A builder of vertical machining centres needs a double-ended tool changer arm unit. It swaps the tool in the spindle for the one waiting in the magazine: it grips both, draws them out, turns half a turn, seats them and parks. Today the operator lifts these heavy tools by hand.

The unit bolts to a machined face on the column with M12 bolts, shaft upright and arm at the bottom. The machine supplies the up and down motion from its own lift cylinder (M14 x 1.5 rod, up to 1.5 kN). It also supplies hydraulic oil through hoses with 5/8-18 SAE flare nuts. The unit must provide both turning motions. The 24 V control wants a signal at the end of each turn, and targets on the arm for its own switches.

The arm works in coolant mist and fine chips, a few hundred changes a day. The machine is mid-priced: cost matters, but a dropped tool costs more.

| Need | Target or limit |
|---|---|
| Tool holders | CAT 50 V-flange, up to 18 kg each side |
| Spindle to waiting tool | 530 mm between centres |
| Drawing out | 101.75 taper and 34 knob pass the 12.5 spindle keys with at least 5 mm to spare |
| Parked arm | at least 50° off the line of the tools |
| Oil supply | 35 bar, 15 l/min; everything under pressure proof to 1.5 times |
| Torque at the arm | at least 120 N m, both ways |
| Half turn, fully loaded | at most 1.3 s |
| Sideways play at the holder, from 10 mm out until the taper is clear | at most 0.35 mm each way |
| Tools positively locked | within 15 mm of drawing out |
| Length along the shaft, parked | at most 800 mm |
| Mass | at most 75 kg |
| Volume | 200 a year |

# The design

**What the tools ask of the arm**

The shaft stands midway between the tools, so each pocket is 265 mm out. An 18 kg tool weighs 177 N; I design for 200 N a pocket. With one side empty, that bends the shaft by 200 x 0.265 = 53 N m. Two full tools have 2 x 18 x 0.265² = 2.5 kg m² of inertia, about 3 with the arm.

Taper, knob and keys add up to 148.25 mm. With 5 mm to spare the stroke must be at least 153.25, so I take 155.

**Two turns from simple cylinders**

The arm turns onto the tools, turns 180°, then turns back to park.

| Option | Verdict |
|---|---|
| One rack for both turns | Always coupled, it must stop at 0, 60, 240 and 180°. Two of these lie in mid-stroke, where a plain cylinder has no stop. |
| Motor and cam box | Can also lift, but the machine already has a lift cylinder and oil. It needs a special ground cam at only 200 a year. |
| Two cylinders, each with rack and pinion | Every position is a dead stop. Chosen. |

The sliding shaft does the switching. A short spline on it sits in the upper pinion when the shaft is up and in the lower one when it is down. The long cylinder can therefore run back idle once the shaft has risen.

The spline has six teeth, so it matches its slots again after any multiple of 60°. The first multiple beyond the 50° parking limit is 60°, and 180° also fits. Eight teeth would not line up after 60°.

**Pinion and bore**

The pinions are module 2 with 36 teeth, pitch radius 36 mm. This leaves 7 mm of metal between the tooth roots (67 mm) and the spline slots (53 mm across). With 30 teeth only 1 mm would remain. Rack travel is 113.1 mm for the half turn and 37.7 mm for the swing.

| Bore, 20 mm rod | Pulling torque at 35 bar | Oil for a half turn in 1.3 s |
|---|---|---|
| 40 | 119 N m: too little | 6.6 l/min |
| **50** | 208 N m | 10.2 l/min |
| 63 | 353 N m | 16.3 l/min: too much |

A 50 mm bore pushes with 3.5 x 1,963 = 6,870 N, or 247 N m at stall. The round racks are 45 mm across and 31.6 mm wide on the pitch line. Root stress at stall is 6,870 / (31.6 x 2 x 0.377) = 288 MPa. This leaves out the notch and the load's reversals, so the teeth's fatigue strength must still be worked out and their hardness set.

**Holding the angle while the tapers pass**

The pinions leave 90 mm between them, so a 60 mm spline would be free for 30 mm of the descent. A longer spline could bridge the gap, but the arm would then have the gears' backlash as well as the spline's play: 0.51 mm at the pocket, over the limit.

I put a fixed, slotted guide in the gap, where it adds no length. It holds the full-width teeth from 6 to 112 mm of descent. Spline play there is 0.02 / 24.5 x 265 = 0.22 mm each way. Pointed tooth ends find the next slots despite the backlash.

**Keeping hold of the tool**

Each pocket is an open hook with a ridge for the flange's V-groove, a drive key and a spring plunger. The spring presses with about 147 N, of which 67 N pushes the holder home. The half turn runs with the hooks' mouths leading, so braking pushes the tools out of them. At a cushion pressure of 70 bar the rack brakes with 7 x 1,511 - 6,870 = 3,700 N. The arm then slows at 3,700 x 0.036 / 3 = 44 rad/s², and each tool pushes with 18 x 0.265 x 44 = 210 N. The spring alone would lose it.

So a lock pin stands beside each plunger's tail. With the arm up, the front plate holds the pin down and the plunger is free. As the arm descends, a small spring lifts the pin until its 7° cone wedges behind the tail. Rubbing on two sides, it is self-locking above a friction of tan 3.5° = 0.06 (oiled steel has about 0.1) and needs neither oil nor power.

On a 98.4 mm flange the pin wedges after about 4 mm. A flange worn to 97.5 mm lets the plunger out 0.5 mm further, so the pin must rise 0.5 / tan 7° = 4 mm more: 8 of its 10 mm. With a tail 0.4 mm shorter it would meet its stop first and leave 0.2 mm of play, 0.48 mm in all and over the limit.

A chip could hold a pin down and let braking throw the tool. Each plunger and lock pin therefore runs through a wiper pressed into the arm, and felt plugs close the arm's vents and oil holes. I allow 0.2 N of drag per millimetre of lip. That is 13 N on a plunger, which takes 6 N from the push home, and 5 N on a pin. A lock spring of 1.1 mm wire in a 14 mm pocket would have only 9 N left at the top of the pin's travel. The pockets are 18 mm deep and hold a longer spring of 1.2 mm wire, which has 22 N left.

A locking ring clamps the hub to the shaft at any angle, so the arm can be aligned at assembly. The hub drives the arm by friction. Two M10 screws at 83 N m clamp with about 46 kN each: 2 x 46,000 x 0.12 x 0.0494 = 545 N m against 247.

**Stopping gently**

A spear on each face of the piston enters a floating ring in the cover. Oil then leaves through a tapering groove and past an adjustable needle. At the full 15 l/min the arm turns at 3.54 rad/s and, with the tools, carries 3 x 3.54² / 2 = 19 J. The ring closes on the spear about 8 mm before the rack meets its cap. Stopping in that length against full drive takes (6,870 + 2,350) N / 1,511 mm² = 6.1 N/mm², or 61 bar on average. I guess at peaks near 70 bar. The 5 mm tube wall then carries 7 x 25 / 5 = 35 MPa. The true peak must be worked out from groove and needle before release.

**How the pieces are made**

| Pieces | Material | Process and what it asks |
|---|---|---|
| Housing | cast iron | sand cast, then bored; 1° draft, fillets, stock on pads |
| Shaft, spline guide | 42CrMo4 | turned; spline milled, slots broached; shaft hardened and ground |
| Pinions, racks | 42CrMo4 | pinion teeth hobbed, rack teeth milled, hardened; cheeks below the tooth roots |
| Arm | 42CrMo4 | milled from plate, nitrided; round inside corners |
| Hub | 42CrMo4 | turned and milled |
| Plungers, lock pins | 16MnCr5 | turned, case-hardened, ground |
| End plates, rack cap, flange plates, rods, tie rods | C45 | turned or milled |
| Covers, tubes, pistons | aluminium 6061-T6 | machined from stock; lead-ins for seals |
| Bushes | bronze CuSn12 | turned; bores allow for closing in |
| Shims | mild steel S235 | laser cut |

From solid, the housing would start as a 372 x 304 x 147 block of about 120 kg, most of it turned to chips. At 200 a year a pattern is the better way.

Seals, wipers, felt plugs, thrust bearing, locking ring, floating joint, fittings, reed switches, grease nipples and fasteners are bought.

**Order of assembly**

1. Press two pinion bushes into the guide, slide it into the housing and dowel it.
2. Build and leak-test each cylinder, screw on its rack and bolt it down over its shims. Close the rack bores.
3. Mesh the pinions in time. Fit the shaft, then the end plates with bushes, seals and thrust bearing.
4. Press the wipers into the arm, then build it with plungers, locks, felt plugs, keys, dogs and hub. Align it on the shaft, hold it with the set screw and tighten the locking ring.
5. Add the floating joint.

**Check against the brief**

| Target | Verdict |
|---|---|
| CAT 50, 18 kg a side | Designed for 200 N; grip to be tested |
| 530 mm centres | Met: 2 x 265 mm |
| 5 mm past the keys | Met: 6.75 mm |
| Parked 50° off | Met: 60° |
| Proof 1.5 x 35 bar | To be tested; cushion peaks may exceed it, so I would prove the cylinders at 1.5 x 70 = 105 bar |
| 120 N m both ways | 208 N m pulling, 247 pushing before losses; 140 rated, to be tested |
| Half turn in 1.3 s | Needs 10.2 of 15 l/min on average; cushioned time to be tested |
| 0.35 mm play | 0.22 from the spline plus 0.06 from the shaft bushes, 0.28 mm as drawn. Not shown with tolerances: slots and teeth need limits that keep their total play under 0.053 mm, against 0.04 drawn. The lock pins take up a flange's wear down to 97.5 mm |
| Locked within 15 mm | Met: the pins have 10 mm of travel and should wedge at about 4, or 8 on a worn flange |
| 800 mm long | Met: 709 mm over ring screws and floating joint |
| 75 kg | About 66 kg; to be weighed |
| 200 a year, mid-priced | Processes suit the volume; not costed |
| Signals and targets | Met: four reed switches, three dogs |
| M12 bolts, flare hoses, 1.5 kN lift rod | Holes and threads match. Even the whole unit with both tools weighs only (66 + 36) x 9.81 = 1,000 N; the force to free the pins is to be tested |
| Wear over hundreds of changes a day, in mist and chips | To be tested, with the wipers and their drag: a chip that gets past one could still hold a pin down and let braking throw the tool. Before release, a switch must prove both pins risen ahead of the half turn; the model has none yet |

Weak spots:

- Shims and the cap's stop are ground at assembly to time the racks, which takes a skilled fitter.
- The hub's friction drive relies on degreased faces.
- The rack cap and one reed switch stand 2 and 14.5 mm below the plane of the foot, and two switch leads about 80 mm, so the column must be clear on both sides of it. This stays open: the builder has yet to confirm it.
- The housing's thick pads need chills in the mould.
- Some edges, such as the spot faces beside the barrel, must be broken by hand.

design.py (build123d, millimetres) builds the pieces and their assembly, and ends with product, the parts list, where each made piece names the folder of its shop programs. Its other words: bodies: what moves as one, the first standing still; joins: how the copies of a body hold; joints: a tree, each at 0 in the pose drawn; after: joints that move first; stops: copies that meet at the end of a range; couples: gears, screws, belts and cables; followers: pushed along until they touch; springs: their two ends; order: each copy with the way it comes from, and how far; show: about six seconds of the product at work; stands: false if it is held, hung or bolted down; mounted: what a wall, door or bench holds; part_of: the larger machine; yearly: how many are made in a year; spec: the ratings, loads, sizes and flows of such a product; harnesses: wires and cables with their ends, holds and runs, cut to length. Part 1 of 2:

FILE: design.py
"""Double-ended tool changer arm unit: two oil cylinders turn a sliding shaft through racks and pinions."""
from math import acos, cos, degrees, pi, radians, sin, sqrt, tan

from build123d import *


# Motion
PARK = 33  # angle of the parked arm to the cylinders
SWING, EXCHANGE, LIFT = 60, 180, 155  # a 50 taper (101.75) with a knob of 34 passes 6.75 under the spindle's keys (12.5)
BAR, TORQUE, TOOL_WEIGHT = 35, 140, 200  # oil pressure, N m at the arm, N in each gripper

# Gears and spline
MODULE, TEETH, PRESSURE_ANGLE, BACKLASH = 2, 36, 20, 0.04  # the backlash is cut into rack and pinion alike
PITCH_R, PITCH = MODULE * TEETH / 2, pi * MODULE
GEAR_D, GEAR_W, JOURNAL_D, JOURNAL_L, CHEEK_D, CHEEK_W = MODULE * (TEETH + 2), 38, 62, 20, 66.5, 40  # the cheeks keep the teeth off the bushes
PINION_L = CHEEK_W + 2 * JOURNAL_L
SPLINES, SPLINE_ROOT, SPLINE_D, SPLINE_W = 6, 46, 52, 12  # six teeth match again after 60 and 180 degrees
SPLINE_L, SPLINE_PHASE, SLOT_SPAN, SPLINE_PLAY = 60, 90 - PARK, 53, 0.04
POINT, POINT_L = 0.8, 5  # pointed tooth ends find the next slots wherever the arm stands in its backlash
RACK_D, RACK_L, RACK_GAPS, RACK_LEAD = 45, 145, 23, 3.5 * PITCH
HALF_TURN, SHORT = radians(EXCHANGE) * PITCH_R, radians(SWING) * PITCH_R  # travel of the racks
LONG = 114  # stroke of the long cylinder: its rack meets the cap first
RUN, SLIP, PRESS = 0.06, 0.04, 0.04  # play of running and of locating fits, interference of press fits
BREAK = 0.3  # chamfer on the open cut edges of arm, housing and end plates
CORD, GLAND, SEAL_W = 2.5, 2, 3.15  # static O-rings: cord, depth and width of their grooves

# Housing: x along the shaft from the front face
HOUSING_L, BARREL_D, COLLAR_D, COLLAR_L, DRAFT = 372, 102, 106, 32, 1
CAST_R = 2  # on edges that stay as cast
BORE, TAPPED_DEPTH, SPOT_D, SPOT_Z = 78, 18, 20, -70
RACK_X, RACK_DROP, BOSS_D = (108, 278), 52, 74
RACK_PITCH_LINE = RACK_DROP - PITCH_R
WALL_X, WALL_BEVEL, FOOT_X, FOOT_W, FOOT_TOP, SOLE = (60, 358), 22, (48, 366), 156, -68, -90
FOOT_HOLE, FOOT_HOLES = 13.5, [(x, y) for x in (60, 193, 350) for y in (-66, 66)]  # M12 bolts
DATUM_X, DATUM_TOP, DATUM_T = (190, 230), FOOT_TOP - 3, 2
DATUM_Y = -FOOT_W / 2 - DATUM_T
RELIEF = (96, 72, 38)  # cored out under the sole
PAD_Y, PAD_W, PAD_H, PAD_T = -156, 120, 76, 25
PLUG_Y, PLUG_T, CAP_Y, CAP_D, CAP_T, CAP_SEAT_L, CAP_SQUARE = 85, 12, 148, 80, 20, 25, 46
GREASE_Z, GREASE_THREAD, GREASE_PITCH, GREASE_TAPPED = -77, 10, 1, 8  # a way from each end of the foot to the back of a rack
BREATHER_X, BREATHER_D = 348, 6
TOP_PAD_Z, TOP_PAD_W, TOP_HOLE_X, TOP_HOLE_DEPTH = 55, 50, 12, 12  # M6

# End plates and bushes
FRONT_T, REAR_T, REAR_D = 10, 8, 100
PLATE_CIRCLE, PLATE_SINK = 88, 5
BUSH_Z, FRONT_BUSH_L, REAR_BUSH_L, BUSH_WALL = 10, 48, 42, 4
CARRIER_D, BUSH_RIM_D, BUSH_RIM_T, END_PLAY = 68, 76, 3, 0.3  # the pinions' flanged bushes sit in the plates and the guide
GEAR_ROOM = CHEEK_W / 2 + END_PLAY + BUSH_RIM_T
FRONT_SPIGOT, REAR_SPIGOT = RACK_X[0] - GEAR_ROOM, HOUSING_L - RACK_X[1] - GEAR_ROOM
THRUST_D, THRUST_T, THRUST_Z = 65, 4, 67  # needle thrust bearing 45 x 65; the spline lands and turns on its washer
LIP_SECTION, LIP_L, U_RING_L, LIP_GROOVE_W, WIPER_LIP, WIPER_GAP, SHAFT_SEAL_Z = 4, 5, 5.5, 6, 2, 1.5, 1.5  # U-rings, and wipers to ISO 6195 A
PLATE_GROOVE = (BORE - 2 * GLAND, 4, SEAL_W)  # root, start, width
BREATHER_R, BREATHER_Z, FILTER_L = 28, HOUSING_L - BREATHER_X, 6  # the way through the rear plate
GREASE_W, GREASE_DEPTH = 3, 1  # grooves lead the grease round each rack to its mesh, and on through the bushes to the spline
RACK_GROOVE = (RACK_D - 3, RACK_LEAD - GREASE_W / 2, GREASE_W)

# A fixed guide between the pinions holds the spline, and so the arm's angle, while the tapers pass in and out
GUIDE_X, GUIDE_L, GUIDE_SLOT_L = sum(RACK_X) / 2, RACK_X[1] - RACK_X[0] - 2 * GEAR_ROOM, 56
DOWEL_D, DOWEL_HOLE_D, DOWEL_L, DOWEL_FLOOR = 10, 9.98, 24, 29

# Arm: x along it, z from its outer face toward the housing
ARM_X, ARM_T, ARM_W, BODY_END, STEP_X, STEP = -66, 36, 97, 200, 203, 7
POCKET_X, POCKET_D, THROAT_Y, THROAT_R = 265, 102, -2.5, 11
HOOK = [(319, 5), (325, 5), (327, 3), (327, -22), (304, -63), (237, -63), (211, -ARM_W / 2)]
HOOK_BACK = -HOOK[4][1]
RIDGE_D, RIDGE_TIP, RIDGE_ANGLE, RIDGE_Z = 92.5, 3.5, 60, ARM_T - 5  # CAT 50 V-flange: 98.4 across, groove root 91.25, 107.25 over 7 mm pins
RIDGE_BASE = RIDGE_TIP + (POCKET_D - RIDGE_D) * tan(radians(RIDGE_ANGLE / 2))
KEY_W, KEY_T, KEY_TIP, KEY_LEAD, KEY_SCREW = 25.4, 5, 38.5, 1.5, 57  # CAT 50 drive slot: 25.7 wide, floor 37.7 from the axis
KEY_RELIEF_L = 9  # the flank toward the shaft is eased, as the key enters its slot on an arc
NOTCH_W, NOTCH_Z = 35, ARM_T - 8  # clears the spindle's drive key
HUB_D, HUB_FACE_D, HUB_T, HUB_RIM, HUB_SINK, HUB_SCREWS = 134, 120, 22, 12, 11, [(42, -26), (-42, 26)]
RING_D, RING_W, RING_SCREWS = 65, 20, 14  # locking ring 40 x 65
HUB_TAPPED, DOG_TAPPED, SMALL_TAPPED = 20, 15, 10
SET_Z, SET_HOLE_D = 27, 10
SET_THREAD, SET_L, SET_SINK, SET_GROOVE_D, SET_GROOVE_W = 8, 12, 14, 38, 11  # holds the arm as aligned while the ring is drawn up
DOG, DOG_AT, DOG_ANGLE, DOG_PITCH, DOG_SINK = (55, 22, 15), (147, -18), 26, 30, 8.5
HOME_DOG, HOME_DOG_AT, HOME_DOG_PITCH, HOME_DOG_SINK = (24, 12, 16), (-22, -42), 12, 5

# Plungers and their locks
PLUNGER_D, PLUNGER_Y, PLUNGER_Z = 20, 24.5, 20
NOSE_X, NOSE_W, NOSE_D, NOSE_CONE = 216, 26, 33, 4  # a seated flange holds the nose 5 off its stop, a passing one 11.7
PLUNGER_BACK, PLUNGER_TAIL, PLUNGER_TAIL_D, PLUNGER_TRAVEL, SPRING_SEAT = 145, 57.4, 12, 12.5, 75
TAIL_HOLE_D, TAIL_HOLE_X = PLUNGER_TAIL_D + 0.5, PLUNGER_TAIL - PLUNGER_TRAVEL - 0.1
STOP_X, STOP_AF, STOP_HEAD, STOP_WELL, VENT_X, VENT_D = 165, 18, 8, 5, 100, 3
STOP_THREAD, STOP_PITCH, STOP_SPAN, STOP_TIP, SLOT_FLOOR = 10, 1, (-11.3, -1.3), 8, 6
LOCK_X, LOCK_D = 40, 8
PLUNGER_WIPER, LOCK_WIPER, WIPER_SINK = (PLUNGER_D, 26, 4), (LOCK_D, 15, 3), 1  # bore, seat and length; the plunger's is sunk out of its nose's reach
FELT_D, FELT_L = STOP_WELL + 0.5, 4  # plugs for the vents and the stop screws' oil wells
LOCKS = [(LOCK_X, PLUNGER_Y), (-LOCK_X, -PLUNGER_Y)]
LOCK_HEAD_D, LOCK_HEAD_T, LOCK_Z, LOCK_TRAVEL, LOCK_POCKET_D, LOCK_POCKET = 28, 10.5, 2, 10, 12, 18
LOCK_LAND, WEDGE = 2.5, tan(radians(7))  # the head's self-locking cone rises until it meets the plunger's, on flanges from 98.4 down to 97.5
LOCK_DEPTH, LOCK_L = LOCK_Z + LOCK_HEAD_T + LOCK_TRAVEL, -FRONT_T - ARM_X - LOCK_Z
PLUNGER_SPRING = {"wire": 2.5, "outer": 19, "active_coils": 15, "free_length": 90, "fitted_length": PLUNGER_BACK - SPRING_SEAT}
LOCK_SPRING = {"wire": 1.2, "outer": 11, "active_coils": 10, "free_length": 40, "fitted_length": LOCK_POCKET + LOCK_Z}

# Shaft: z as the housing's x
SHAFT_D, SEAT_D, TAIL_D, TAIL_END_D, TAIL_STEP, SHAFT_END = 45, 40, 32, 30, 537, 554
SHAFT_START, SHOULDER, SPLINE_Z = ARM_X - HUB_T, HOUSING_L - BUSH_Z - REAR_BUSH_L, THRUST_Z + LIFT
SEAT_END = ARM_X + ARM_T + 1  # room to set the arm's height
JOINT_THREAD, JOINT_STUD, JOINT_L = 14, 18, 63  # threads
GRUB_D, GRUB_L, JOINT_LOCK_Z = 6, 8, SHAFT_END - JOINT_STUD / 2  # a set screw locks the joint's stud

# Cylinders: z outward from the pad, y up
SHIM_T, SHIM_W, FLANGE_T, FLANGE_W, FLANGE_SCREWS = 3, 22, 12, 117, (97, 54)  # the shims are ground to time the racks
COVER, COVER_R, ROD_COVER_T, HEAD_COVER_T, NECK, HEAD_BOSS_D, HEAD_BOSS_T = 70, 8, 24, 22, 5, 48, 5
TUBE_D, TIE_D, TIE_SQUARE, TIE_OUT = 60, 10, 53, 22
CYLINDER_BORE, COVER_SPIGOT, NOSE_L, NOSE_FLOAT = 50, 10, 23, 0.3  # the nose floats until the rod lines up with its rack
SPIGOT_END, NOSE_Z, SEAL_ROOT = NECK + COVER_SPIGOT, -ROD_COVER_T - NOSE_L, CYLINDER_BORE - 2 * GLAND
PISTON_D, PISTON_L, PISTON_PILOT, PISTON_STUD, PIN_HOLE, PIN_CIRCLE = 49.4, 38, 5, 27, 5, 34  # holes for a pin spanner
PISTON_GROOVES = SEAL_GROOVE, MAGNET_GROOVE, WEAR_GROOVE = (39, 6, 4.2), (42, 16.5, 5), (47, 26, 8)  # root, start, width
SPEAR_D, SPEAR_L, SPEAR_LEAD, CUSHION_D, CUSHION_FLOOR, CUSHION_MOUTH_D, RECESS_D = 24, 16, 4, 25, 16, 28, 44
THROTTLE_W, THROTTLE_L, THROTTLE_FLOOR = 2.5, 12, (10.8, 12.2)  # a groove runs out along each spear, so that the cushion brakes evenly
SPEAR_TIPS = (-SPEAR_L, 1), (PISTON_L + SPEAR_L, -1)
CUSHION_GROOVE_D, CUSHION_GROOVE_Z = 32, 6  # its ring floats: it shuts to brake, and lets oil round it to start
ROD_D, ROD_THREAD, ROD_PITCH, ROD_ENGAGED, ROD_BUSH_D, ROD_BUSH_L, ROD_BUSH_Z = 20, 16, 1.5, 20, 24, 12, -29
ROD_SEAL_Z, ROD_SECTION, ROD_RELIEF, ROD_SHOULDER, ROD_FLATS, ROD_FLAT_L = -37, 3, 13.8, ROD_ENGAGED + 14, 17, 9
NOSE_GROOVE, CAP_GROOVE = ((RACK_D - 2 * GLAND, z, SEAL_W) for z in (NOSE_Z + 2, -8))
CAP_STOP = CAP_Y - RACK_LEAD - HALF_TURN  # the cap's spigot stops the rack, and is ground to set the half turn
ROD_PORT_Y, HEAD_PORT_Y, NEEDLE_Y, PORT_Z, BLEED_X, BLEED_Z = 8, 9.5, -11.5, 11, 11, 6
PIPE = PORT_D, PORT_PITCH = 16.66, 1.337  # 3/8 taper pipe thread, which tightens on its flanks; drawn parallel
PORT_DEPTH, PORT_ENGAGED, PASSAGE_D, BLEED_DEPTH, BALL_D, DUCT_D = 15, 10, 7, 13, 4.5, 2.5
NEEDLE_THREAD, NEEDLE_THREAD_DEPTH, NEEDLE_D, NEEDLE_SEAT, NEEDLE_GROOVE = 8, 13, 6, 22, (4.4, -18, 1.3)
NEEDLE_OUT, NEEDLE_SOCKET, CROSS_DEPTH = 6, 4, 35
NEEDLE_ENGAGED, NEEDLE_LIFT = 10, 0.2  # set a fifth of a turn off its seat
DUCTS = [(BLEED_X, 15), (14.5, NEEDLE_Y)]  # from the chamber to the bleed screw and to the needle
DUCT_ENDS, TIE_THREADS = (BLEED_Z + 1.5, PORT_Z), (FLANGE_T + 3, TIE_OUT + 3)
ROD_COVER_Z = SHIM_T + FLANGE_T + ROD_COVER_T
TUBE_Z, RACK_Z = ROD_COVER_Z + NECK, PAD_Y - RACK_LEAD
ROD_Z, TIE_Z = RACK_Z + RACK_L - ROD_ENGAGED, SHIM_T + 0.5
FLARE_D, FLARE_THREAD = 15.9, (18, 28)  # SAE flare 5/8-18
FLARE_L, NIPPLE_L, ELBOW_LEG, ELBOW_REACH, ELBOW_DROOP = 34, 24, 24, 30, 3
SWITCH_L, SWITCH_TOP, LEAD_Y, LEAD_D = 34, 42, 37, 4


def tube_length(stroke):
    return 2 * COVER_SPIGOT + PISTON_L + stroke


def head_z(stroke):
    return TUBE_Z + tube_length(stroke) + NECK


def piston_z(stroke):
    return TUBE_Z + COVER_SPIGOT + stroke


# Turned outlines: (diameter, z) with z rising
def land(d, start, end, first=0.0, last=0.0):
    """One diameter with a chamfer at each end; negative chamfers open a bore."""
    return [(d - 2 * first, start)] * bool(first) + [(d, start + abs(first)), (d, end - abs(last))] + [(d - 2 * last, end)] * bool(last)


def bush_outline(seat, bore, length):
    """The bore is larger by what it closes when the bush is pressed in."""
    return land(seat + PRESS, 0, length, 0.5, 0.5), land(bore + 0.03, 0, length, -0.5, -0.5)


def gland_bore(d, face, end):
    return land(d + 2 * WIPER_GAP, face, face + WIPER_LIP) + land(d + 0.3, face + WIPER_LIP, end)


def gland_grooves(d, face, seal_z, section=LIP_SECTION):
    """For the wiper and the U-ring."""
    return (d + 2 * LIP_SECTION, face + WIPER_LIP, LIP_L), (d + 2 * section, seal_z, LIP_GROOVE_W)


def end_plate_outline(d, thickness, spigot, shaft, floor, room=(), rim=0.0):
    inside = [*gland_bore(shaft, -thickness, BUSH_Z), *land(shaft + 2 * BUSH_WALL, BUSH_Z, floor), *room]
    return land(d, -thickness, 0, 0.5, rim) + land(BORE - SLIP, 0, spigot, 0, 1), inside + land(CARRIER_D, inside[-1][1], spigot, 0, -0.5)


def cover_grooves(way):
    """For the tube's O-ring and the cushion ring."""
    return ((SEAL_ROOT, -way * TUBE_SEAL_Z - SEAL_W / 2, SEAL_W),
            (CUSHION_GROOVE_D, -way * (CUSHION_GROOVE_Z + LIP_GROOVE_W / 2) - LIP_GROOVE_W / 2, LIP_GROOVE_W))


def tube_outline(stroke):
    length, mouth = tube_length(stroke), CYLINDER_BORE + 1.5
    return land(TUBE_D, 0, length), [(mouth, 0), (CYLINDER_BORE, 2), (CYLINDER_BORE, length - 2), (mouth, length)]


def rod_outline(stroke):
    front, back = ROD_SHOULDER, piston_z(stroke) - SPEAR_L + PISTON_PILOT - ROD_Z
    return (land(ROD_THREAD, 0, front - 3, 1.2) + land(ROD_RELIEF, front - 3, front) + [(ROD_D - 2, front)] + land(ROD_D - RUN, front + 2, back)
            + land(ROD_RELIEF, back, back + 3) + land(ROD_THREAD, back + 3, back + PISTON_STUD, 0, 1.2))


def tie_rod_outline(stroke):
    return land(TIE_D, 0, head_z(stroke) + HEAD_COVER_T + TIE_OUT - TIE_Z, 1, 1)


FRONT_PLATE = end_plate_outline(COLLAR_D, FRONT_T, FRONT_SPIGOT, SHAFT_D, THRUST_Z - 2 * THRUST_T, land(THRUST_D + 0.2, THRUST_Z - 2 * THRUST_T, THRUST_Z))
REAR_PLATE = end_plate_outline(REAR_D, REAR_T, REAR_SPIGOT, TAIL_D, BUSH_Z + REAR_BUSH_L - 1, rim=BREAK)
FRONT_BUSH, REAR_BUSH = (bush_outline(d + 2 * BUSH_WALL, d, length) for d, length in ((SHAFT_D, FRONT_BUSH_L), (TAIL_D, REAR_BUSH_L)))
PINION_BUSH = land(BUSH_RIM_D, 0, BUSH_RIM_T, 0.5) + land(CARRIER_D + PRESS, BUSH_RIM_T, JOURNAL_L, 0, 0.5), bush_outline(CARRIER_D, JOURNAL_D, JOURNAL_L)[1]
ROD_BUSH = bush_outline(ROD_BUSH_D, ROD_D, ROD_BUSH_L)
GUIDE = (land(BORE - SLIP, -GUIDE_L / 2, GUIDE_L / 2, 1, 1),
         land(CARRIER_D, -GUIDE_L / 2, -GUIDE_SLOT_L / 2, -0.5) + land(SPLINE_ROOT, -GUIDE_SLOT_L / 2, GUIDE_SLOT_L / 2) + land(CARRIER_D, GUIDE_SLOT_L / 2, GUIDE_L / 2, 0, -0.5))
GEAR_Z, CHEEK_Z = (((PINION_L - w) / 2, (PINION_L + w) / 2) for w in (GEAR_W, CHEEK_W))
PINION = (land(JOURNAL_D - RUN, 0, CHEEK_Z[0], 1) + land(CHEEK_D, CHEEK_Z[0], GEAR_Z[0]) + land(GEAR_D, *GEAR_Z)
          + land(CHEEK_D, GEAR_Z[1], CHEEK_Z[1]) + land(JOURNAL_D - RUN, CHEEK_Z[1], PINION_L, 0, 1), land(SPLINE_ROOT, 0, PINION_L, -1, -1))
SET_SPAN = ARM_X + SET_Z - SET_GROOVE_W / 2, ARM_X + SET_Z + SET_GROOVE_W / 2
SHAFT = (land(SEAT_D - 0.03, SHAFT_START, SET_SPAN[0], 1) + land(SET_GROOVE_D, *SET_SPAN) + land(SEAT_D - 0.03, SET_SPAN[1], SEAT_END)
         + land(SHAFT_D - RUN, SEAT_END, SPLINE_Z, 0.8) + land(SPLINE_D, SPLINE_Z, SPLINE_Z + SPLINE_L, 0.5, 0.5)
         + land(SHAFT_D - RUN, SPLINE_Z + SPLINE_L, SHOULDER, 0, 0.5) + land(TAIL_D - RUN, SHOULDER, TAIL_STEP) + land(TAIL_END_D, TAIL_STEP + 3, SHAFT_END, 0, 0.5))
RACK, RACK_PLUG = land(RACK_D - RUN, 0, RACK_L, 1, 1), land(RACK_D + PRESS, 0, PLUG_T, 1, 0.5)
RACK_CAP = land(RACK_D - 0.1, -CAP_STOP, 0, 1) + land(CAP_D, 0, CAP_T, 0.5, 1)
HUB = land(HUB_D, 0, HUB_RIM) + [(HUB_FACE_D, HUB_T)], land(RING_D, 0, HUB_T, -0.5, -0.5)
PLUNGER = ([(d, PLUNGER_TAIL + WEDGE * d / 2) for d in (2, PLUNGER_TAIL_D)] + [(PLUNGER_TAIL_D, PLUNGER_BACK)]
           + land(PLUNGER_D - RUN, PLUNGER_BACK, NOSE_X - NOSE_CONE, 0.5) + land(NOSE_D, NOSE_X, NOSE_X + PLUNGER_D / 2))
LOCK_PIN = (land(LOCK_HEAD_D - RUN, 0, LOCK_LAND, 0.3) + [(LOCK_HEAD_D - RUN - 2 * WEDGE * (LOCK_HEAD_T - LOCK_LAND), LOCK_HEAD_T)]
            + land(LOCK_D - RUN, LOCK_HEAD_T, LOCK_L, 0, 1))
STOP_L = ARM_W / 2 - PLUNGER_Y - SLOT_FLOOR - 0.5
STOP_SCREW = land(STOP_TIP - 0.2, -STOP_L, STOP_SPAN[0], 0.5) + land(STOP_THREAD, *STOP_SPAN, 0.7) + land(STOP_THREAD - 1.5, STOP_SPAN[1], 0)
STOP_CROWN = land(STOP_AF + 3, 0, STOP_HEAD, 0, 1.8)
PISTON = ([(SPEAR_D - 1.5, -SPEAR_L)] + land(SPEAR_D, SPEAR_LEAD - SPEAR_L, 0) + land(PISTON_D, 0, PISTON_L, 0.5, 0.5)
          + land(SPEAR_D, PISTON_L, PISTON_L + SPEAR_L - SPEAR_LEAD) + [(SPEAR_D - 1.5, PISTON_L + SPEAR_L)])
NEEDLE = ([(DUCT_D + k, NEEDLE_LIFT - NEEDLE_SEAT + 2 * k) for k in (-1, 1)] + land(NEEDLE_D - 0.1, 3 - NEEDLE_SEAT, -NEEDLE_ENGAGED - 1)
          + land(NEEDLE_THREAD, -NEEDLE_ENGAGED, NEEDLE_OUT, 0, 0.7))
COVER_MOUTH = (land(CUSHION_D, -CUSHION_FLOOR, CUSHION_GROOVE_Z) + land(CUSHION_MOUTH_D, CUSHION_GROOVE_Z, SPIGOT_END - 1)
               + land(RECESS_D, SPIGOT_END - 1, SPIGOT_END))  # the recess lets the oil onto the resting piston's face
ROD_COVER = (land(RACK_D - NOSE_FLOAT, NOSE_Z, -ROD_COVER_T, 0.5) + land(TUBE_D, -ROD_COVER_T, NECK) + land(CYLINDER_BORE - RUN, NECK, SPIGOT_END, 0, 0.5),
             gland_bore(ROD_D, NOSE_Z, ROD_BUSH_Z) + land(ROD_BUSH_D, ROD_BUSH_Z, -CUSHION_FLOOR) + COVER_MOUTH)
HEAD_COVER = (land(CYLINDER_BORE - RUN, -SPIGOT_END, -NECK, 0.5) + land(TUBE_D, -NECK, HEAD_COVER_T) + land(HEAD_BOSS_D, HEAD_COVER_T, HEAD_COVER_T + HEAD_BOSS_T, 0, 1),
              [(d, -z) for d, z in reversed(COVER_MOUTH)] + land(0, CUSHION_FLOOR, HEAD_COVER_T + HEAD_BOSS_T))
TUBE_SEAL_Z = NECK + COVER_SPIGOT / 2
GREASE_PORTS = [Pos(x, 0, GREASE_Z) * Rot(0, turn, 0) for x, turn in zip(FOOT_X, (-90, 90))]
UP, DOWN = (Align.CENTER, Align.CENTER, Align.MIN), (Align.CENTER, Align.CENTER, Align.MAX)


def half_section(outside, inside=None):
    """The face that a turned outline is revolved from."""
    inside = inside or [(0, outside[0][1]), (0, outside[-1][1])]
    with BuildSketch(Plane.XZ) as sketch:
        Polygon(*[(d / 2, z) for d, z in outside + inside[::-1]], align=None)
    return sketch.sketch


def ring_section(d, other_d, start, width):
    return half_section(land(max(d, other_d), start, start + width), land(min(d, other_d), start, start + width))


def rack_plane(x, y):
    """Square to a rack, facing its cylinder."""
    return Plane((x, y, -RACK_DROP), x_dir=(1, 0, 0), z_dir=(0, -1, 0))


def side_view(span, low, high):
    """A rectangle on the housing's parting plane."""
    with BuildSketch(Plane.XZ) as sketch:
        Polygon((span[0], low), (span[1], low), (span[1], high), (span[0], high), align=None)
    return sketch.sketch


def drafted_plan(span, width, z, bevel):
    """A plan that grows toward the parting plane, with its rear corners cut off."""
    grow = width / 2 * tan(radians(DRAFT))
    half = [(span[0], -width / 2), (span[1] - bevel, -width / 2), (span[1], bevel - width / 2)]
    with BuildSketch(Plane.XY.offset(z)) as sketch:
        Polygon((span[0] - grow, 0), *half, (span[1] + grow, 0), *[(x, -y) for x, y in reversed(half)], align=None)
    return sketch.sketch


def make_foot():
    with BuildPart() as part:
        extrude(side_view(FOOT_X, SOLE - 10, FOOT_TOP + 1), FOOT_W / 2, both=True, taper=DRAFT)
        fillet([e for e in part.edges() if abs(e.center().Y) > 1 and e.center().Z > SOLE], 3)
    return part.part


def make_relief():
    with BuildPart() as part:
        Box(RELIEF[0], RELIEF[1], 2 * RELIEF[2])
        fillet(part.edges(), 12)
    return part.part


def make_casting():
    """The housing before its holes; the mould parts through the shaft and draws along the racks."""
    with BuildPart() as part:
        barrel = land(COLLAR_D, 0, COLLAR_L) + land(BARREL_D, COLLAR_L + 4, HOUSING_L, 0, 2)
        revolve(half_section(barrel).rotate(Axis.Y, 90), Axis.X)
        extrude(drafted_plan(WALL_X, BARREL_D, 0, WALL_BEVEL), SOLE - 20)
        for x, end in zip(RACK_X, (CAP_Y, PLUG_Y)):
            with BuildSketch(rack_plane(x, 0)) as boss:
                Circle(BOSS_D / 2)
            extrude(amount=-PAD_Y - PAD_T, taper=DRAFT)
            extrude(boss.sketch, -end, taper=DRAFT)
        fillet([e for e in part.edges() if e.is_closed and abs(abs(e.center().Y) - BARREL_D / 2) < 0.1], 8)
        add(make_foot())
        fillet(part.edges(Select.NEW).filter_by_position(Axis.Z, FOOT_TOP - 1, 0).filter_by(lambda e: abs(e.center().X - sum(RACK_X) / 2) < 1), 4)
        with Locations((sum(RACK_X) / 2, 0, SOLE)):
            add(make_relief(), mode=Mode.SUBTRACT)
        split(bisect_by=Plane.XY.offset(SOLE))
        extrude(Pos(0, DATUM_Y) * side_view(DATUM_X, SOLE, DATUM_TOP), -DATUM_T)
        extrude(drafted_plan((1, COLLAR_L), TOP_PAD_W, 0, 2), TOP_PAD_Z)
        with BuildSketch(*[rack_plane(x, PAD_Y) for x in RACK_X]):
            RectangleRounded(PAD_W, PAD_H, 4)
        extrude(amount=-PAD_T)
        fillet(part.edges().filter_by_position(Axis.Y, PAD_Y + PAD_T - 0.1, PAD_Y + PAD_T + 0.1).filter_by(lambda e: not e.is_closed), CAST_R)
        with Locations(rack_plane(RACK_X[0], CAP_Y)):
            Cylinder(CAP_D / 2, CAP_SEAT_L, align=UP)
        fillet([part.edges().filter_by_position(Axis.Y, y - 0.1, y + 0.1).sort_by(SortBy.LENGTH)[-1] for y in (PLUG_Y, CAP_Y - CAP_SEAT_L)], CAST_R)
    return part.part


def make_housing():
    with BuildPart() as part:
        add(make_casting())
        revolve(half_section(land(BORE, 0, HOUSING_L, -1, -1)).rotate(Axis.Y, 90), Axis.X, mode=Mode.SUBTRACT)
        with Locations(Plane.ZY, Plane.YZ.offset(HOUSING_L)), PolarLocations(PLATE_CIRCLE / 2, 4, 45):
            Hole(2.5, TAPPED_DEPTH)
        with Locations(*[rack_plane(x, PAD_Y) for x in RACK_X]):
            CounterSinkHole(RACK_D / 2, RACK_D / 2 + 1, counter_sink_angle=90)
            with GridLocations(*FLANGE_SCREWS, 2, 2):
                Hole(4, PAD_T)
        with Locations(-rack_plane(RACK_X[0], CAP_Y)):
            CounterSinkHole(RACK_D / 2, RACK_D / 2 + 1, CAP_SEAT_L, 90)
            with GridLocations(CAP_SQUARE, CAP_SQUARE, 2, 2):
                Hole(3, TAPPED_DEPTH)
        for place, x in zip(GREASE_PORTS, RACK_X):
            core, depth = GREASE_THREAD - GREASE_PITCH, abs(x - place.position.X)
            with Locations(place):
                CounterBoreHole(core / 2, GREASE_THREAD / 2, GREASE_TAPPED, depth)
            with Locations(place * Pos(0, 0, -depth)):
                Cone(0, core / 2, 0.3 * core, align=DOWN, mode=Mode.SUBTRACT)
        with Locations((GUIDE_X, 0)):
            Cylinder(DOWEL_HOLE_D / 2, -SOLE, align=DOWN, mode=Mode.SUBTRACT)
        with Locations(Pos(BREATHER_X, BARREL_D / 2) * Rot(-90, 0, 0)):
            Hole(BREATHER_D / 2, BARREL_D / 2)
        with Locations(*[(x, y, SPOT_Z) for x, y in FOOT_HOLES]):
            Cylinder(FOOT_HOLE / 2, FOOT_TOP - SOLE, align=DOWN, mode=Mode.SUBTRACT)
            Cylinder(SPOT_D / 2, -FOOT_TOP, align=UP, mode=Mode.SUBTRACT)
        with Locations((TOP_HOLE_X, 0, TOP_PAD_Z)):
            CounterSinkHole(3, 4, TOP_HOLE_DEPTH, 90)
    return part.part


def make_end_plate(outline, shaft, thickness):
    with BuildPart() as part:
        revolve(half_section(*outline))
        for groove in gland_grooves(shaft, -thickness, SHAFT_SEAL_Z):
            revolve(ring_section(shaft, *groove), mode=Mode.SUBTRACT)
        revolve(ring_section(BORE, *PLATE_GROOVE), mode=Mode.SUBTRACT)
        with Locations(Plane.YX.offset(thickness)), PolarLocations(PLATE_CIRCLE / 2, 4, 45):
            CounterBoreHole(2.75, 4.75, PLATE_SINK)
    return part.part


def make_turned(outside, inside=None):
    with BuildPart() as part:
        revolve(half_section(outside, inside))
    return part.part


def make_front_plate():
    return make_end_plate(FRONT_PLATE, SHAFT_D, FRONT_T)


def make_rear_plate():
    with BuildPart() as part:
        add(make_end_plate(REAR_PLATE, TAIL_D, REAR_T))
        with Locations((0, -BREATHER_R, BREATHER_Z - BREATHER_D)):
            Cylinder(BREATHER_D / 2 + 1, REAR_SPIGOT, align=UP, mode=Mode.SUBTRACT)
        with Locations(Pos(0, -BORE / 2, BREATHER_Z) * Rot(90, 0, 0)):
            Hole(BREATHER_D / 2, BORE / 2 - BREATHER_R)
    return part.part


def make_bush(outline):
    bore, length = min(outline[1])[0], outline[1][-1][1]
    with BuildPart() as part:
        revolve(half_section(*outline))
        Box(bore / 2 + GREASE_DEPTH, GREASE_W, length, align=(Align.MIN, Align.CENTER, Align.MIN), mode=Mode.SUBTRACT)
    return part.part


def make_front_bush():
    return make_bush(FRONT_BUSH)


def make_rear_bush():
    return make_bush(REAR_BUSH)


def make_pinion_bush():
    return make_bush(PINION_BUSH)


def make_spline_guide():
    with BuildPart() as part:
        revolve(half_section(*GUIDE))
        with PolarLocations(0, SPLINES // 2):
            Box(SLOT_SPAN, SPLINE_W, GUIDE_L, mode=Mode.SUBTRACT)
        with Locations(Plane.YZ.offset(BORE / 2)):
            Hole(DOWEL_HOLE_D / 2, BORE / 2 - DOWEL_FLOOR)
    return part.part


def gap_flank(r):
    """The point at radius r on the involute beside a tooth gap that lies on the x axis."""
    pressure = radians(PRESSURE_ANGLE)
    here = acos(min(1, PITCH_R * cos(pressure) / r))
    angle = (PITCH / 2 + BACKLASH) / (2 * PITCH_R) + tan(here) - here - tan(pressure) + pressure
    return r * cos(angle), r * sin(angle)


def make_pinion():
    with BuildSketch() as gap:
        with BuildLine():
            flank = Spline(*[gap_flank(PITCH_R + k * MODULE) for k in (-1.25, -0.8, -0.4, 0, 0.5, 1.1)])
            mirror(flank, Plane.XZ)
            for end in (flank @ 0, flank @ 1):
                Line(end, (end.X, -end.Y))
        make_face()
    with BuildPart() as part:
        revolve(half_section(*PINION))
        with BuildSketch(Plane.XY.offset(GEAR_Z[0])):
            with PolarLocations(0, TEETH, 180 / TEETH):
                add(gap.sketch)
        extrude(amount=GEAR_W, mode=Mode.SUBTRACT)
        with PolarLocations(0, SPLINES // 2):
            Box(SLOT_SPAN, SPLINE_W, PINION_L, align=UP, mode=Mode.SUBTRACT)
    return part.part


def make_shaft():
    half, end = (SPLINE_W - SPLINE_PLAY) / 2, SPLINE_Z + SPLINE_L
    flank = [(half - POINT, SPLINE_Z), (half, SPLINE_Z + POINT_L), (half, end - POINT_L), (half - POINT, end)]
    with BuildPart() as gaps:
        revolve(ring_section(SPLINE_D + 2, SHAFT_D - RUN, SPLINE_Z, SPLINE_L))
        with BuildSketch(*[Plane.YZ.rotated((0, 0, SPLINE_PHASE + 360 * k / SPLINES)) for k in range(SPLINES)]):
            Polygon(*flank, *[(-y, z) for y, z in reversed(flank)], align=None)
        extrude(amount=SPLINE_D, mode=Mode.SUBTRACT)
    with BuildPart() as part:
        revolve(half_section(SHAFT))
        add(gaps.part, mode=Mode.SUBTRACT)
        with Locations((0, 0, SHAFT_END)):
            Hole(JOINT_THREAD / 2, JOINT_STUD + 8)
        with Locations(Pos(0, -TAIL_END_D / 2, JOINT_LOCK_Z) * Rot(90, 0, 0)):
            Hole(GRUB_D / 2, TAIL_END_D / 2)
    return part.part


def make_rack():
    tip, root = RACK_PITCH_LINE + MODULE, RACK_PITCH_LINE - 1.25 * MODULE
    wide, narrow = (PITCH / 4 + BACKLASH / 2 + (y - RACK_PITCH_LINE) * tan(radians(PRESSURE_ANGLE)) for y in (tip, root))
    with BuildPart() as part:
        revolve(half_section(RACK))
        revolve(ring_section(RACK_D, *RACK_GROOVE), mode=Mode.SUBTRACT)
        split(bisect_by=Plane.XZ.offset(-tip))
        with BuildSketch(Plane.YZ):
            with Locations(*[(0, (k + 0.5) * PITCH) for k in range(RACK_GAPS)]):
                Polygon((root, -narrow), (tip, -wide), (tip, wide), (root, narrow), align=None)
        extrude(amount=RACK_D / 2, both=True, mode=Mode.SUBTRACT)
        with Locations((0, 0, RACK_L)):
            Hole(ROD_THREAD / 2, ROD_ENGAGED + 8)
    return part.part


def make_rack_cap():
    with BuildPart() as part:
        revolve(half_section(RACK_CAP))
        revolve(ring_section(RACK_D, *CAP_GROOVE), mode=Mode.SUBTRACT)
        with GridLocations(CAP_SQUARE, CAP_SQUARE, 2, 2):
            Hole(3.3)
    return part.part


def make_rack_plug():
    return make_turned(RACK_PLUG)


def make_shim():
    with BuildPart() as part:
        with BuildSketch():
            with Locations(((FLANGE_W - FLANGE_SCREWS[0] - SHIM_W) / 2, 0)):
                Rectangle(SHIM_W, COVER)
            with Locations((-SHIM_W / 2, 0)), GridLocations(0, FLANGE_SCREWS[1], 1, 2):
                SlotCenterToCenter(SHIM_W, 9, mode=Mode.SUBTRACT)  # it slides out past the slackened screws
        extrude(amount=SHIM_T)
    return part.part


def make_flange_plate():
    with BuildPart() as part:
        Box(FLANGE_W, COVER, FLANGE_T, align=UP)
        chamfer(part.edges().filter_by(Axis.Z), 1)
        Hole(RACK_D / 2)
        with GridLocations(*FLANGE_SCREWS, 2, 2):
            Hole(4.5)
        with GridLocations(TIE_SQUARE, TIE_SQUARE, 2, 2):
            Hole(TIE_D / 2)
    return part.part


def make_cover(outline, thickness, port_y, way):
    """A cylinder cover; its square body runs from z = 0 away from the tube."""
    with BuildPart() as part:
        with BuildSketch():
            RectangleRounded(COVER, COVER, COVER_R)
            Circle(CUSHION_D / 2, mode=Mode.SUBTRACT)
        extrude(amount=way * thickness)
        revolve(half_section(*outline))
        for d, groove in zip((TUBE_D, SPEAR_D), cover_grooves(way)):
            revolve(ring_section(d, *groove), mode=Mode.SUBTRACT)
        with GridLocations(TIE_SQUARE, TIE_SQUARE, 2, 2):
            Hole(TIE_D / 2 + 0.25)
        with Locations(Pos(COVER / 2, port_y, way * PORT_Z) * Rot(0, 90, 0)):
            CounterBoreHole(PASSAGE_D / 2, PORT_D / 2, PORT_DEPTH, CROSS_DEPTH)
        with Locations(Pos(COVER / 2, NEEDLE_Y, way * PORT_Z) * Rot(0, 90, 0)):
            CounterBoreHole(NEEDLE_D / 2, NEEDLE_THREAD / 2, NEEDLE_THREAD_DEPTH, NEEDLE_SEAT)
            Hole(DUCT_D / 2, CROSS_DEPTH)
        with Locations(Pos(BLEED_X, COVER / 2, way * BLEED_Z) * Rot(-90, 0, 0)):
            CounterSinkHole(3, 4, BLEED_DEPTH, 90)
            Hole(DUCT_D / 2, COVER / 2 - DUCTS[0][1])
        for duct, end in zip(DUCTS, DUCT_ENDS):
            with BuildSketch(Plane.XY.offset(-way * SPIGOT_END)):
                with Locations(duct):
                    Circle(DUCT_D / 2)
            extrude(amount=way * (SPIGOT_END + end), mode=Mode.SUBTRACT)
    return part.part


def make_rod_cover():
    with BuildPart() as part:
        add(make_cover(ROD_COVER, ROD_COVER_T, ROD_PORT_Y, -1))
        for groove in gland_grooves(ROD_D, NOSE_Z, ROD_SEAL_Z, ROD_SECTION):
            revolve(ring_section(ROD_D, *groove), mode=Mode.SUBTRACT)
        revolve(ring_section(RACK_D, *NOSE_GROOVE), mode=Mode.SUBTRACT)
    return part.part


def make_head_cover():
    return make_cover(HEAD_COVER, HEAD_COVER_T, HEAD_PORT_Y, 1)


def make_rod_bush():
    return make_turned(*ROD_BUSH)


def make_tube(stroke):
    return make_turned(*tube_outline(stroke))


def make_piston_rod(stroke):
    with BuildPart() as part:
        revolve(half_section(rod_outline(stroke)))
        with Locations((0, 0, ROD_SHOULDER)), PolarLocations(ROD_FLATS / 2, 2):
            Box(ROD_D, ROD_D, ROD_FLAT_L, align=(Align.MIN, Align.CENTER, Align.MIN), mode=Mode.SUBTRACT)
    return part.part


def make_tie_rod(stroke):
    return make_turned(tie_rod_outline(stroke))


def make_piston():
    with BuildPart() as part:
        revolve(half_section(PISTON))
        for groove in PISTON_GROOVES:
            revolve(ring_section(CYLINDER_BORE, *groove), mode=Mode.SUBTRACT)
        with Locations(Plane.YX.offset(SPEAR_L)):
            CounterBoreHole(ROD_THREAD / 2, ROD_D / 2, PISTON_PILOT, PISTON_PILOT + PISTON_STUD + 8)
        with Locations((0, 0, PISTON_L)), PolarLocations(PIN_CIRCLE / 2, 2):
            Hole(PIN_HOLE / 2, PIN_HOLE)
        low, high = THROTTLE_FLOOR
        for tip, way in SPEAR_TIPS:
            with BuildSketch(Plane.YZ):
                Polygon((low, tip), (high, tip), (high, tip + way * THROTTLE_L), align=None)
            extrude(amount=THROTTLE_W / 2, both=True, mode=Mode.SUBTRACT)
    return part.part


def make_cushion_needle():
    with BuildPart() as part:
        revolve(half_section(NEEDLE))
        revolve(ring_section(NEEDLE_D, *NEEDLE_GROOVE), mode=Mode.SUBTRACT)
        with Locations((0, 0, NEEDLE_OUT)):
            Hole(NEEDLE_SOCKET / 2 + 0.05, NEEDLE_SOCKET + 1)
        extrude(hexagon(NEEDLE_SOCKET, NEEDLE_OUT), -NEEDLE_SOCKET, mode=Mode.SUBTRACT)
    return part.part


def arm_plan():
    half = [(BODY_END, ARM_W / 2), (BODY_END, THROAT_Y), (POCKET_X, THROAT_Y), (POCKET_X + RIDGE_D / 2, 0), *HOOK]
    with BuildSketch() as plan:
        Polygon(*reversed(half + [(-x, -y) for x, y in half]), align=None)
        fillet([v for v in plan.vertices() if (round(abs(v.X), 1), -round(abs(v.Y), 1)) in (half[1], half[-1])], THROAT_R)
        chamfer([v for v in plan.vertices() if (round(abs(v.X), 1), round(abs(v.Y), 1)) in (half[0], (HOOK[4][0], HOOK_BACK))], BREAK)
        with PolarLocations(POCKET_X, 2):
            Circle(RIDGE_D / 2, mode=Mode.SUBTRACT)
    return plan.sketch


def make_arm():
    ends = [Rot(0, 0, 0), Rot(0, 0, 180)]
    relief = half_section(land(POCKET_D, 0, RIDGE_Z - RIDGE_BASE / 2) + land(RIDGE_D, RIDGE_Z - RIDGE_TIP / 2, RIDGE_Z + RIDGE_TIP / 2)
                          + land(POCKET_D, RIDGE_Z + RIDGE_BASE / 2, ARM_T))
    pocket = revolve(relief)
    with BuildPart() as part:
        extrude(arm_plan(), ARM_T)
        Hole(SEAT_D / 2)
        with Locations(*HUB_SCREWS):
            Cylinder(5, HUB_TAPPED, align=UP, mode=Mode.SUBTRACT)
        with Locations(Pos(0, ARM_W / 2, SET_Z) * Rot(-90, 0, 0)):
            CounterBoreHole(SET_THREAD / 2, SET_HOLE_D / 2, SET_SINK, ARM_W / 2)
        with Locations((*HOME_DOG_AT, ARM_T)), GridLocations(HOME_DOG_PITCH, 0, 2, 1):
            Hole(2, SMALL_TAPPED)
        with Locations(*ends):
            with Locations((POCKET_X, 0)):
                add(pocket, mode=Mode.SUBTRACT)
            with Locations((STEP_X, 0)):
                Box(POCKET_X, POCKET_X, STEP, align=(Align.MIN, Align.CENTER, Align.MIN), mode=Mode.SUBTRACT)
            for width, floor in (NOTCH_W, NOTCH_Z), (KEY_W, NOTCH_Z - KEY_T):
                with Locations((POCKET_X, -HOOK_BACK, floor)):
                    Box(width, HOOK_BACK, ARM_T, align=UP, mode=Mode.SUBTRACT)
            with Locations((POCKET_X, -KEY_SCREW, NOTCH_Z - KEY_T)):
                Hole(2, SMALL_TAPPED)
            with Locations(Pos(BODY_END, PLUNGER_Y, PLUNGER_Z) * Rot(0, 90, 0)):
                CounterBoreHole(TAIL_HOLE_D / 2, PLUNGER_D / 2, BODY_END - SPRING_SEAT, BODY_END - TAIL_HOLE_X)
                CounterSinkHole(PLUNGER_WIPER[1] / 2, PLUNGER_WIPER[1] / 2 + BREAK, PLUNGER_WIPER[2] + WIPER_SINK, 90)
            with Locations(Pos(LOCK_X, PLUNGER_Y) * Rot(180, 0, 0)):
                CounterBoreHole(LOCK_D / 2, LOCK_HEAD_D / 2, LOCK_DEPTH)
            with Locations((LOCK_X, PLUNGER_Y, ARM_T)):
                CounterSinkHole(LOCK_WIPER[1] / 2, LOCK_WIPER[1] / 2 + BREAK, LOCK_WIPER[2], 90)
            for x, d in (STOP_X, STOP_THREAD), (VENT_X, VENT_D):
                with Locations(Pos(x, ARM_W / 2, PLUNGER_Z) * Rot(-90, 0, 0)):
                    Hole(d / 2, ARM_W / 2 - PLUNGER_Y)
            with Locations(Pos(VENT_X, ARM_W / 2, PLUNGER_Z) * Rot(-90, 0, 0)):
                Cylinder(STOP_WELL / 2, STOP_WELL, align=DOWN, mode=Mode.SUBTRACT)
            with Locations(Pos(*DOG_AT, ARM_T) * Rot(0, 0, DOG_ANGLE)), GridLocations(DOG_PITCH, 0, 2, 1):
                Hole(4, DOG_TAPPED)
    return part.part


def make_hub():
    """z runs outward from the arm, so y is the arm's -y."""
    with BuildPart() as part:
        revolve(half_section(*HUB))
        Box(2 * HUB_D, ARM_W, HUB_T, align=UP, mode=Mode.INTERSECT)
        with Locations(*[(x, -y, HUB_T) for x, y in HUB_SCREWS]):
            CounterBoreHole(5.5, 8.75, HUB_SINK)
        with Locations(*[(x, -y) for x, y in LOCKS]):
            Cylinder(LOCK_POCKET_D / 2, LOCK_POCKET, align=UP, mode=Mode.SUBTRACT)
    return part.part


def make_plunger():
    """z is the distance from the shaft."""
    with BuildPart() as part:
        revolve(half_section(PLUNGER))
        with BuildSketch(Plane.YZ):
            SlotCenterToCenter(2 * NOSE_X, PLUNGER_D, rotation=90)
        extrude(amount=NOSE_W / 2, both=True, mode=Mode.INTERSECT)
        with BuildSketch(Plane.ZX.offset(SLOT_FLOOR)):
            with Locations((STOP_X + PLUNGER_TRAVEL / 2, 0)):
                SlotCenterToCenter(PLUNGER_TRAVEL, STOP_TIP)
        extrude(amount=PLUNGER_D, mode=Mode.SUBTRACT)
    return part.part


def hexagon(across_flats, z):
    with BuildSketch(Plane.XY.offset(z)) as sketch:
        RegularPolygon(across_flats / 2, 6, major_radius=False)
    return sketch.sketch


def make_stop_screw():
    with BuildPart() as part:
        extrude(hexagon(STOP_AF, 0), STOP_HEAD)
        revolve(half_section(STOP_CROWN), mode=Mode.INTERSECT)
        revolve(half_section(STOP_SCREW))
        with Locations((0, 0, STOP_HEAD)):
            CounterBoreHole(DUCT_D / 2, STOP_WELL / 2, STOP_WELL)  # oil way to the plunger
    return part.part


def make_lock_pin():
    return make_turned(LOCK_PIN)


def make_key():
    """y is the distance from the pocket's centre."""
    side = (KEY_W - RUN) / 2
    with BuildPart() as part:
        with BuildSketch():
            Polygon((KEY_LEAD - side, KEY_TIP), (side - KEY_LEAD, KEY_TIP), (side, KEY_TIP + KEY_RELIEF_L),
                    (side, HOOK_BACK), (-side, HOOK_BACK), (-side, KEY_TIP + KEY_LEAD), align=None)
        extrude(amount=KEY_T)
        with Locations((0, KEY_SCREW, KEY_T)):
            CounterSinkHole(2.25, 4.5, counter_sink_angle=90)
    return part.part


def make_block(size, pitch, hole, head, sink):
    with BuildPart() as part:
        Box(*size, align=UP)
        chamfer(part.edges().filter_by(Axis.Z), 1)
        with Locations((0, 0, size[2])), GridLocations(pitch, 0, 2, 1):
            CounterBoreHole(hole / 2, head / 2, sink)
    return part.part


def make_arm_dog():
    return make_block(DOG, DOG_PITCH, 9, 14, DOG_SINK)


def make_home_dog():
    return make_block(HOME_DOG, HOME_DOG_PITCH, 4.5, 8, HOME_DOG_SINK)

def make_ring(outer, inner, length):
    return make_turned(land(outer, 0, length), land(inner, 0, length))


def make_split_ring(outer, inner, length):
    with BuildPart() as part:
        revolve(ring_section(outer, inner, 0, length), revolution_arc=356)
    return part.part


def make_spring(spring):
    return make_ring(spring["outer"], spring["outer"] - 2 * spring["wire"], spring["fitted_length"])


# Bought parts
def make_screw(outline, key, depth):
    with BuildPart() as part:
        revolve(half_section(outline))
        extrude(hexagon(key, outline[-1][1]), -depth, mode=Mode.SUBTRACT)
    return part.part


def make_cap_screw(d, length):
    head, key = {4: (7, 3), 5: (8.5, 4), 6: (10, 5), 8: (13, 6), 10: (16, 8)}[d]
    return make_screw(land(d, -length, 0, 0.5) + land(head, 0, d, 0, d / 10), key, 0.55 * d)


def make_nut(d, across_flats, height):
    with BuildPart() as part:
        extrude(hexagon(across_flats, 0), height)
        edge = 0.07 * across_flats
        revolve(half_section([(0.97 * across_flats, 0), *land(1.2 * across_flats, edge, height - edge), (0.97 * across_flats, height)], land(d, 0, height)), mode=Mode.INTERSECT)
    return part.part


def make_o_ring(bore, cord):
    with BuildPart() as part:
        Torus((bore + cord) / 2, cord / 2)
    return part.part


def make_lip_seal(d, section=LIP_SECTION):
    """A U-ring with its heel on z = 0 and its lips as they stand free."""
    with BuildPart() as part:
        outer = d + 2 * section
        revolve(half_section([(outer - 0.2, 0), (outer + 0.8, U_RING_L)], [(d + 0.2, 0), (d - 0.8, U_RING_L)]))
        revolve(ring_section(d + section - 1, d + section + 1, U_RING_L / 2, U_RING_L), mode=Mode.SUBTRACT)
    return part.part


def make_wiper(d):
    """Its lip ends on z = 0."""
    end = WIPER_LIP + LIP_L
    return make_turned([(d + 0.6, 0), (d + 2.8, WIPER_LIP), *land(d + 2 * LIP_SECTION + 0.2, WIPER_LIP, end)], [(d - 0.6, 0), *land(d + 0.6, WIPER_LIP, end)])


def make_press_wiper(d, seat, length):
    """A lip ring held by its press fit; its lip ends on z = 0."""
    return make_turned(land(seat + 0.2, 0, length, 0.4, 0.4), [(d - 0.4, 0), *land(d + 0.6, 1.5, length)])


def make_cushion_ring():
    """Its heel seals on z = 0; the notches in its other face pass the oil when it lifts."""
    with BuildPart() as part:
        revolve(half_section(land(CUSHION_GROOVE_D - 1, 0, LIP_L), [(SPEAR_D + 0.4, 0), (SPEAR_D - 0.4, LIP_L)]))
        with Locations((0, 0, LIP_L)), PolarLocations(0, 3):
            Box(CUSHION_GROOVE_D, 6, 1, align=DOWN, mode=Mode.SUBTRACT)
    return part.part


def make_piston_seal():
    """A slide ring on a rubber ring that presses it out; drawn as one piece"""
    root, _, width = SEAL_GROOVE
    return make_turned(land(CYLINDER_BORE + 0.6, 0.3, width - 0.3, 1, 1), land(root - 1, 0.3, width - 0.3, -1.5, -1.5))


def make_grease_nipple():
    with BuildPart() as part:
        revolve(half_section(land(GREASE_THREAD, -5.5, 0, 0.6) + land(4.5, 0, 7) + land(6.5, 7, 12, 1, 1.5)))
        extrude(hexagon(11, 0), 4)
    return part.part


def make_dowel():
    with BuildPart() as part:
        revolve(half_section(land(DOWEL_D, 0, DOWEL_L, 1, 0.5)))
        with Locations((0, 0, DOWEL_L)):
            Hole(3, 10)  # M6 for the puller
    return part.part


def make_set_screw(d, length):
    return make_screw(land(d, -length, 0, 0.6), d / 2, d / 2)


def make_ball():
    with BuildPart() as part:
        Sphere(BALL_D / 2)
    return part.part


def make_flare_fitting():
    """3/8 pipe thread to a 5/8-18 SAE flare."""
    with BuildPart() as part:
        outline = land(PORT_D, -PORT_ENGAGED, 9, 1) + land(13.5, 9, FLARE_THREAD[0]) + land(FLARE_D, *FLARE_THREAD, 0.8, 0.8) + land(13, FLARE_THREAD[1], FLARE_L, 0, 2.5)
        revolve(half_section(outline, land(PASSAGE_D, -PORT_ENGAGED, FLARE_L)))
        with Locations((0, 0, 8.5)):
            add(make_nut(PASSAGE_D, 21, 7.5))
    return part.part


def make_nipple():
    with BuildPart() as part:
        span = -PORT_ENGAGED, NIPPLE_L + PORT_ENGAGED
        revolve(half_section(land(PORT_D, *span, 1, 1), land(9, *span)))
        with Locations((0, 0, 9)):
            add(make_nut(9, 19, 7))
    return part.part


def make_elbow():
    """One mouth lies at the origin, the other faces +x."""
    with BuildPart() as part:
        with BuildLine(Plane.XZ) as path:
            FilletPolyline((0, 0), (0, ELBOW_LEG), (ELBOW_REACH, ELBOW_LEG), radius=14)
        with BuildSketch():
            Circle(12.5)
            Circle(6, mode=Mode.SUBTRACT)
        sweep(path=path.line)
        with Locations(Plane.XY, Plane((ELBOW_REACH, 0, ELBOW_LEG), z_dir=(-1, 0, 0))):
            add(make_turned(land(28, 0, 9, 1, 1.5), land(PORT_D, 0, 9)))
            Cylinder(PORT_D / 2, PORT_ENGAGED + 2, align=UP, mode=Mode.SUBTRACT)
    return part.part


def make_switch():
    with BuildPart() as part:
        with Locations((0, LEAD_Y)):
            Box(23, 2 * (SWITCH_TOP - LEAD_Y), SWITCH_L)
        fillet(part.edges(), 1.5)
        with BuildSketch():
            Polygon((-7, 28), (7, 28), (11, 33.5), (-11, 33.5), align=None)
            Circle(TUBE_D / 2, mode=Mode.SUBTRACT)
        extrude(amount=SWITCH_L / 2 - 0.5, both=True)
    return part.part


def make_switch_band():
    """A steel strap hooked on a bridge, whose screw presses the switch onto the tube."""
    with BuildPart() as part:
        with BuildSketch() as strap:
            Circle(TUBE_D / 2)
            Polygon((-24, 16), (24, 16), (16, 32), (13, 53), (-13, 53), (-16, 32), align=None)
            inside = strap.face()
            offset(amount=0.6, kind=Kind.INTERSECTION)
            add(inside, mode=Mode.SUBTRACT)
        extrude(amount=8, both=True)
        split(bisect_by=Plane.XZ.offset(-52.5))
        with Locations((0, 44)):
            Box(40, 7, 9, mode=Mode.SUBTRACT)
        with Locations((0, 47.5)):
            Box(24, 9, 19)
            Box(31, 5, 9)
        with Locations(Pos(0, SWITCH_TOP) * Rot(-90, 0, 0)):
            Cylinder(2, 2, align=UP)
        with Locations(Pos(0, 52) * Rot(-90, 0, 0)):
            Cylinder(4.5, 2, align=DOWN, mode=Mode.SUBTRACT)
            Cylinder(3.8, 2, align=DOWN)
            Box(8, 1, 1, align=DOWN, mode=Mode.SUBTRACT)
    return part.part


def make_locking_ring():
    """Its screws draw two cones between two slit rings; drawn as one piece"""
    with BuildPart() as part:
        revolve(ring_section(RING_D, SEAT_D - 0.03, 0, RING_W))
        with Locations((0, 0, RING_W)), PolarLocations((RING_D + SEAT_D) / 4, RING_SCREWS):
            add(make_cap_screw(6, 16))
    return part.part
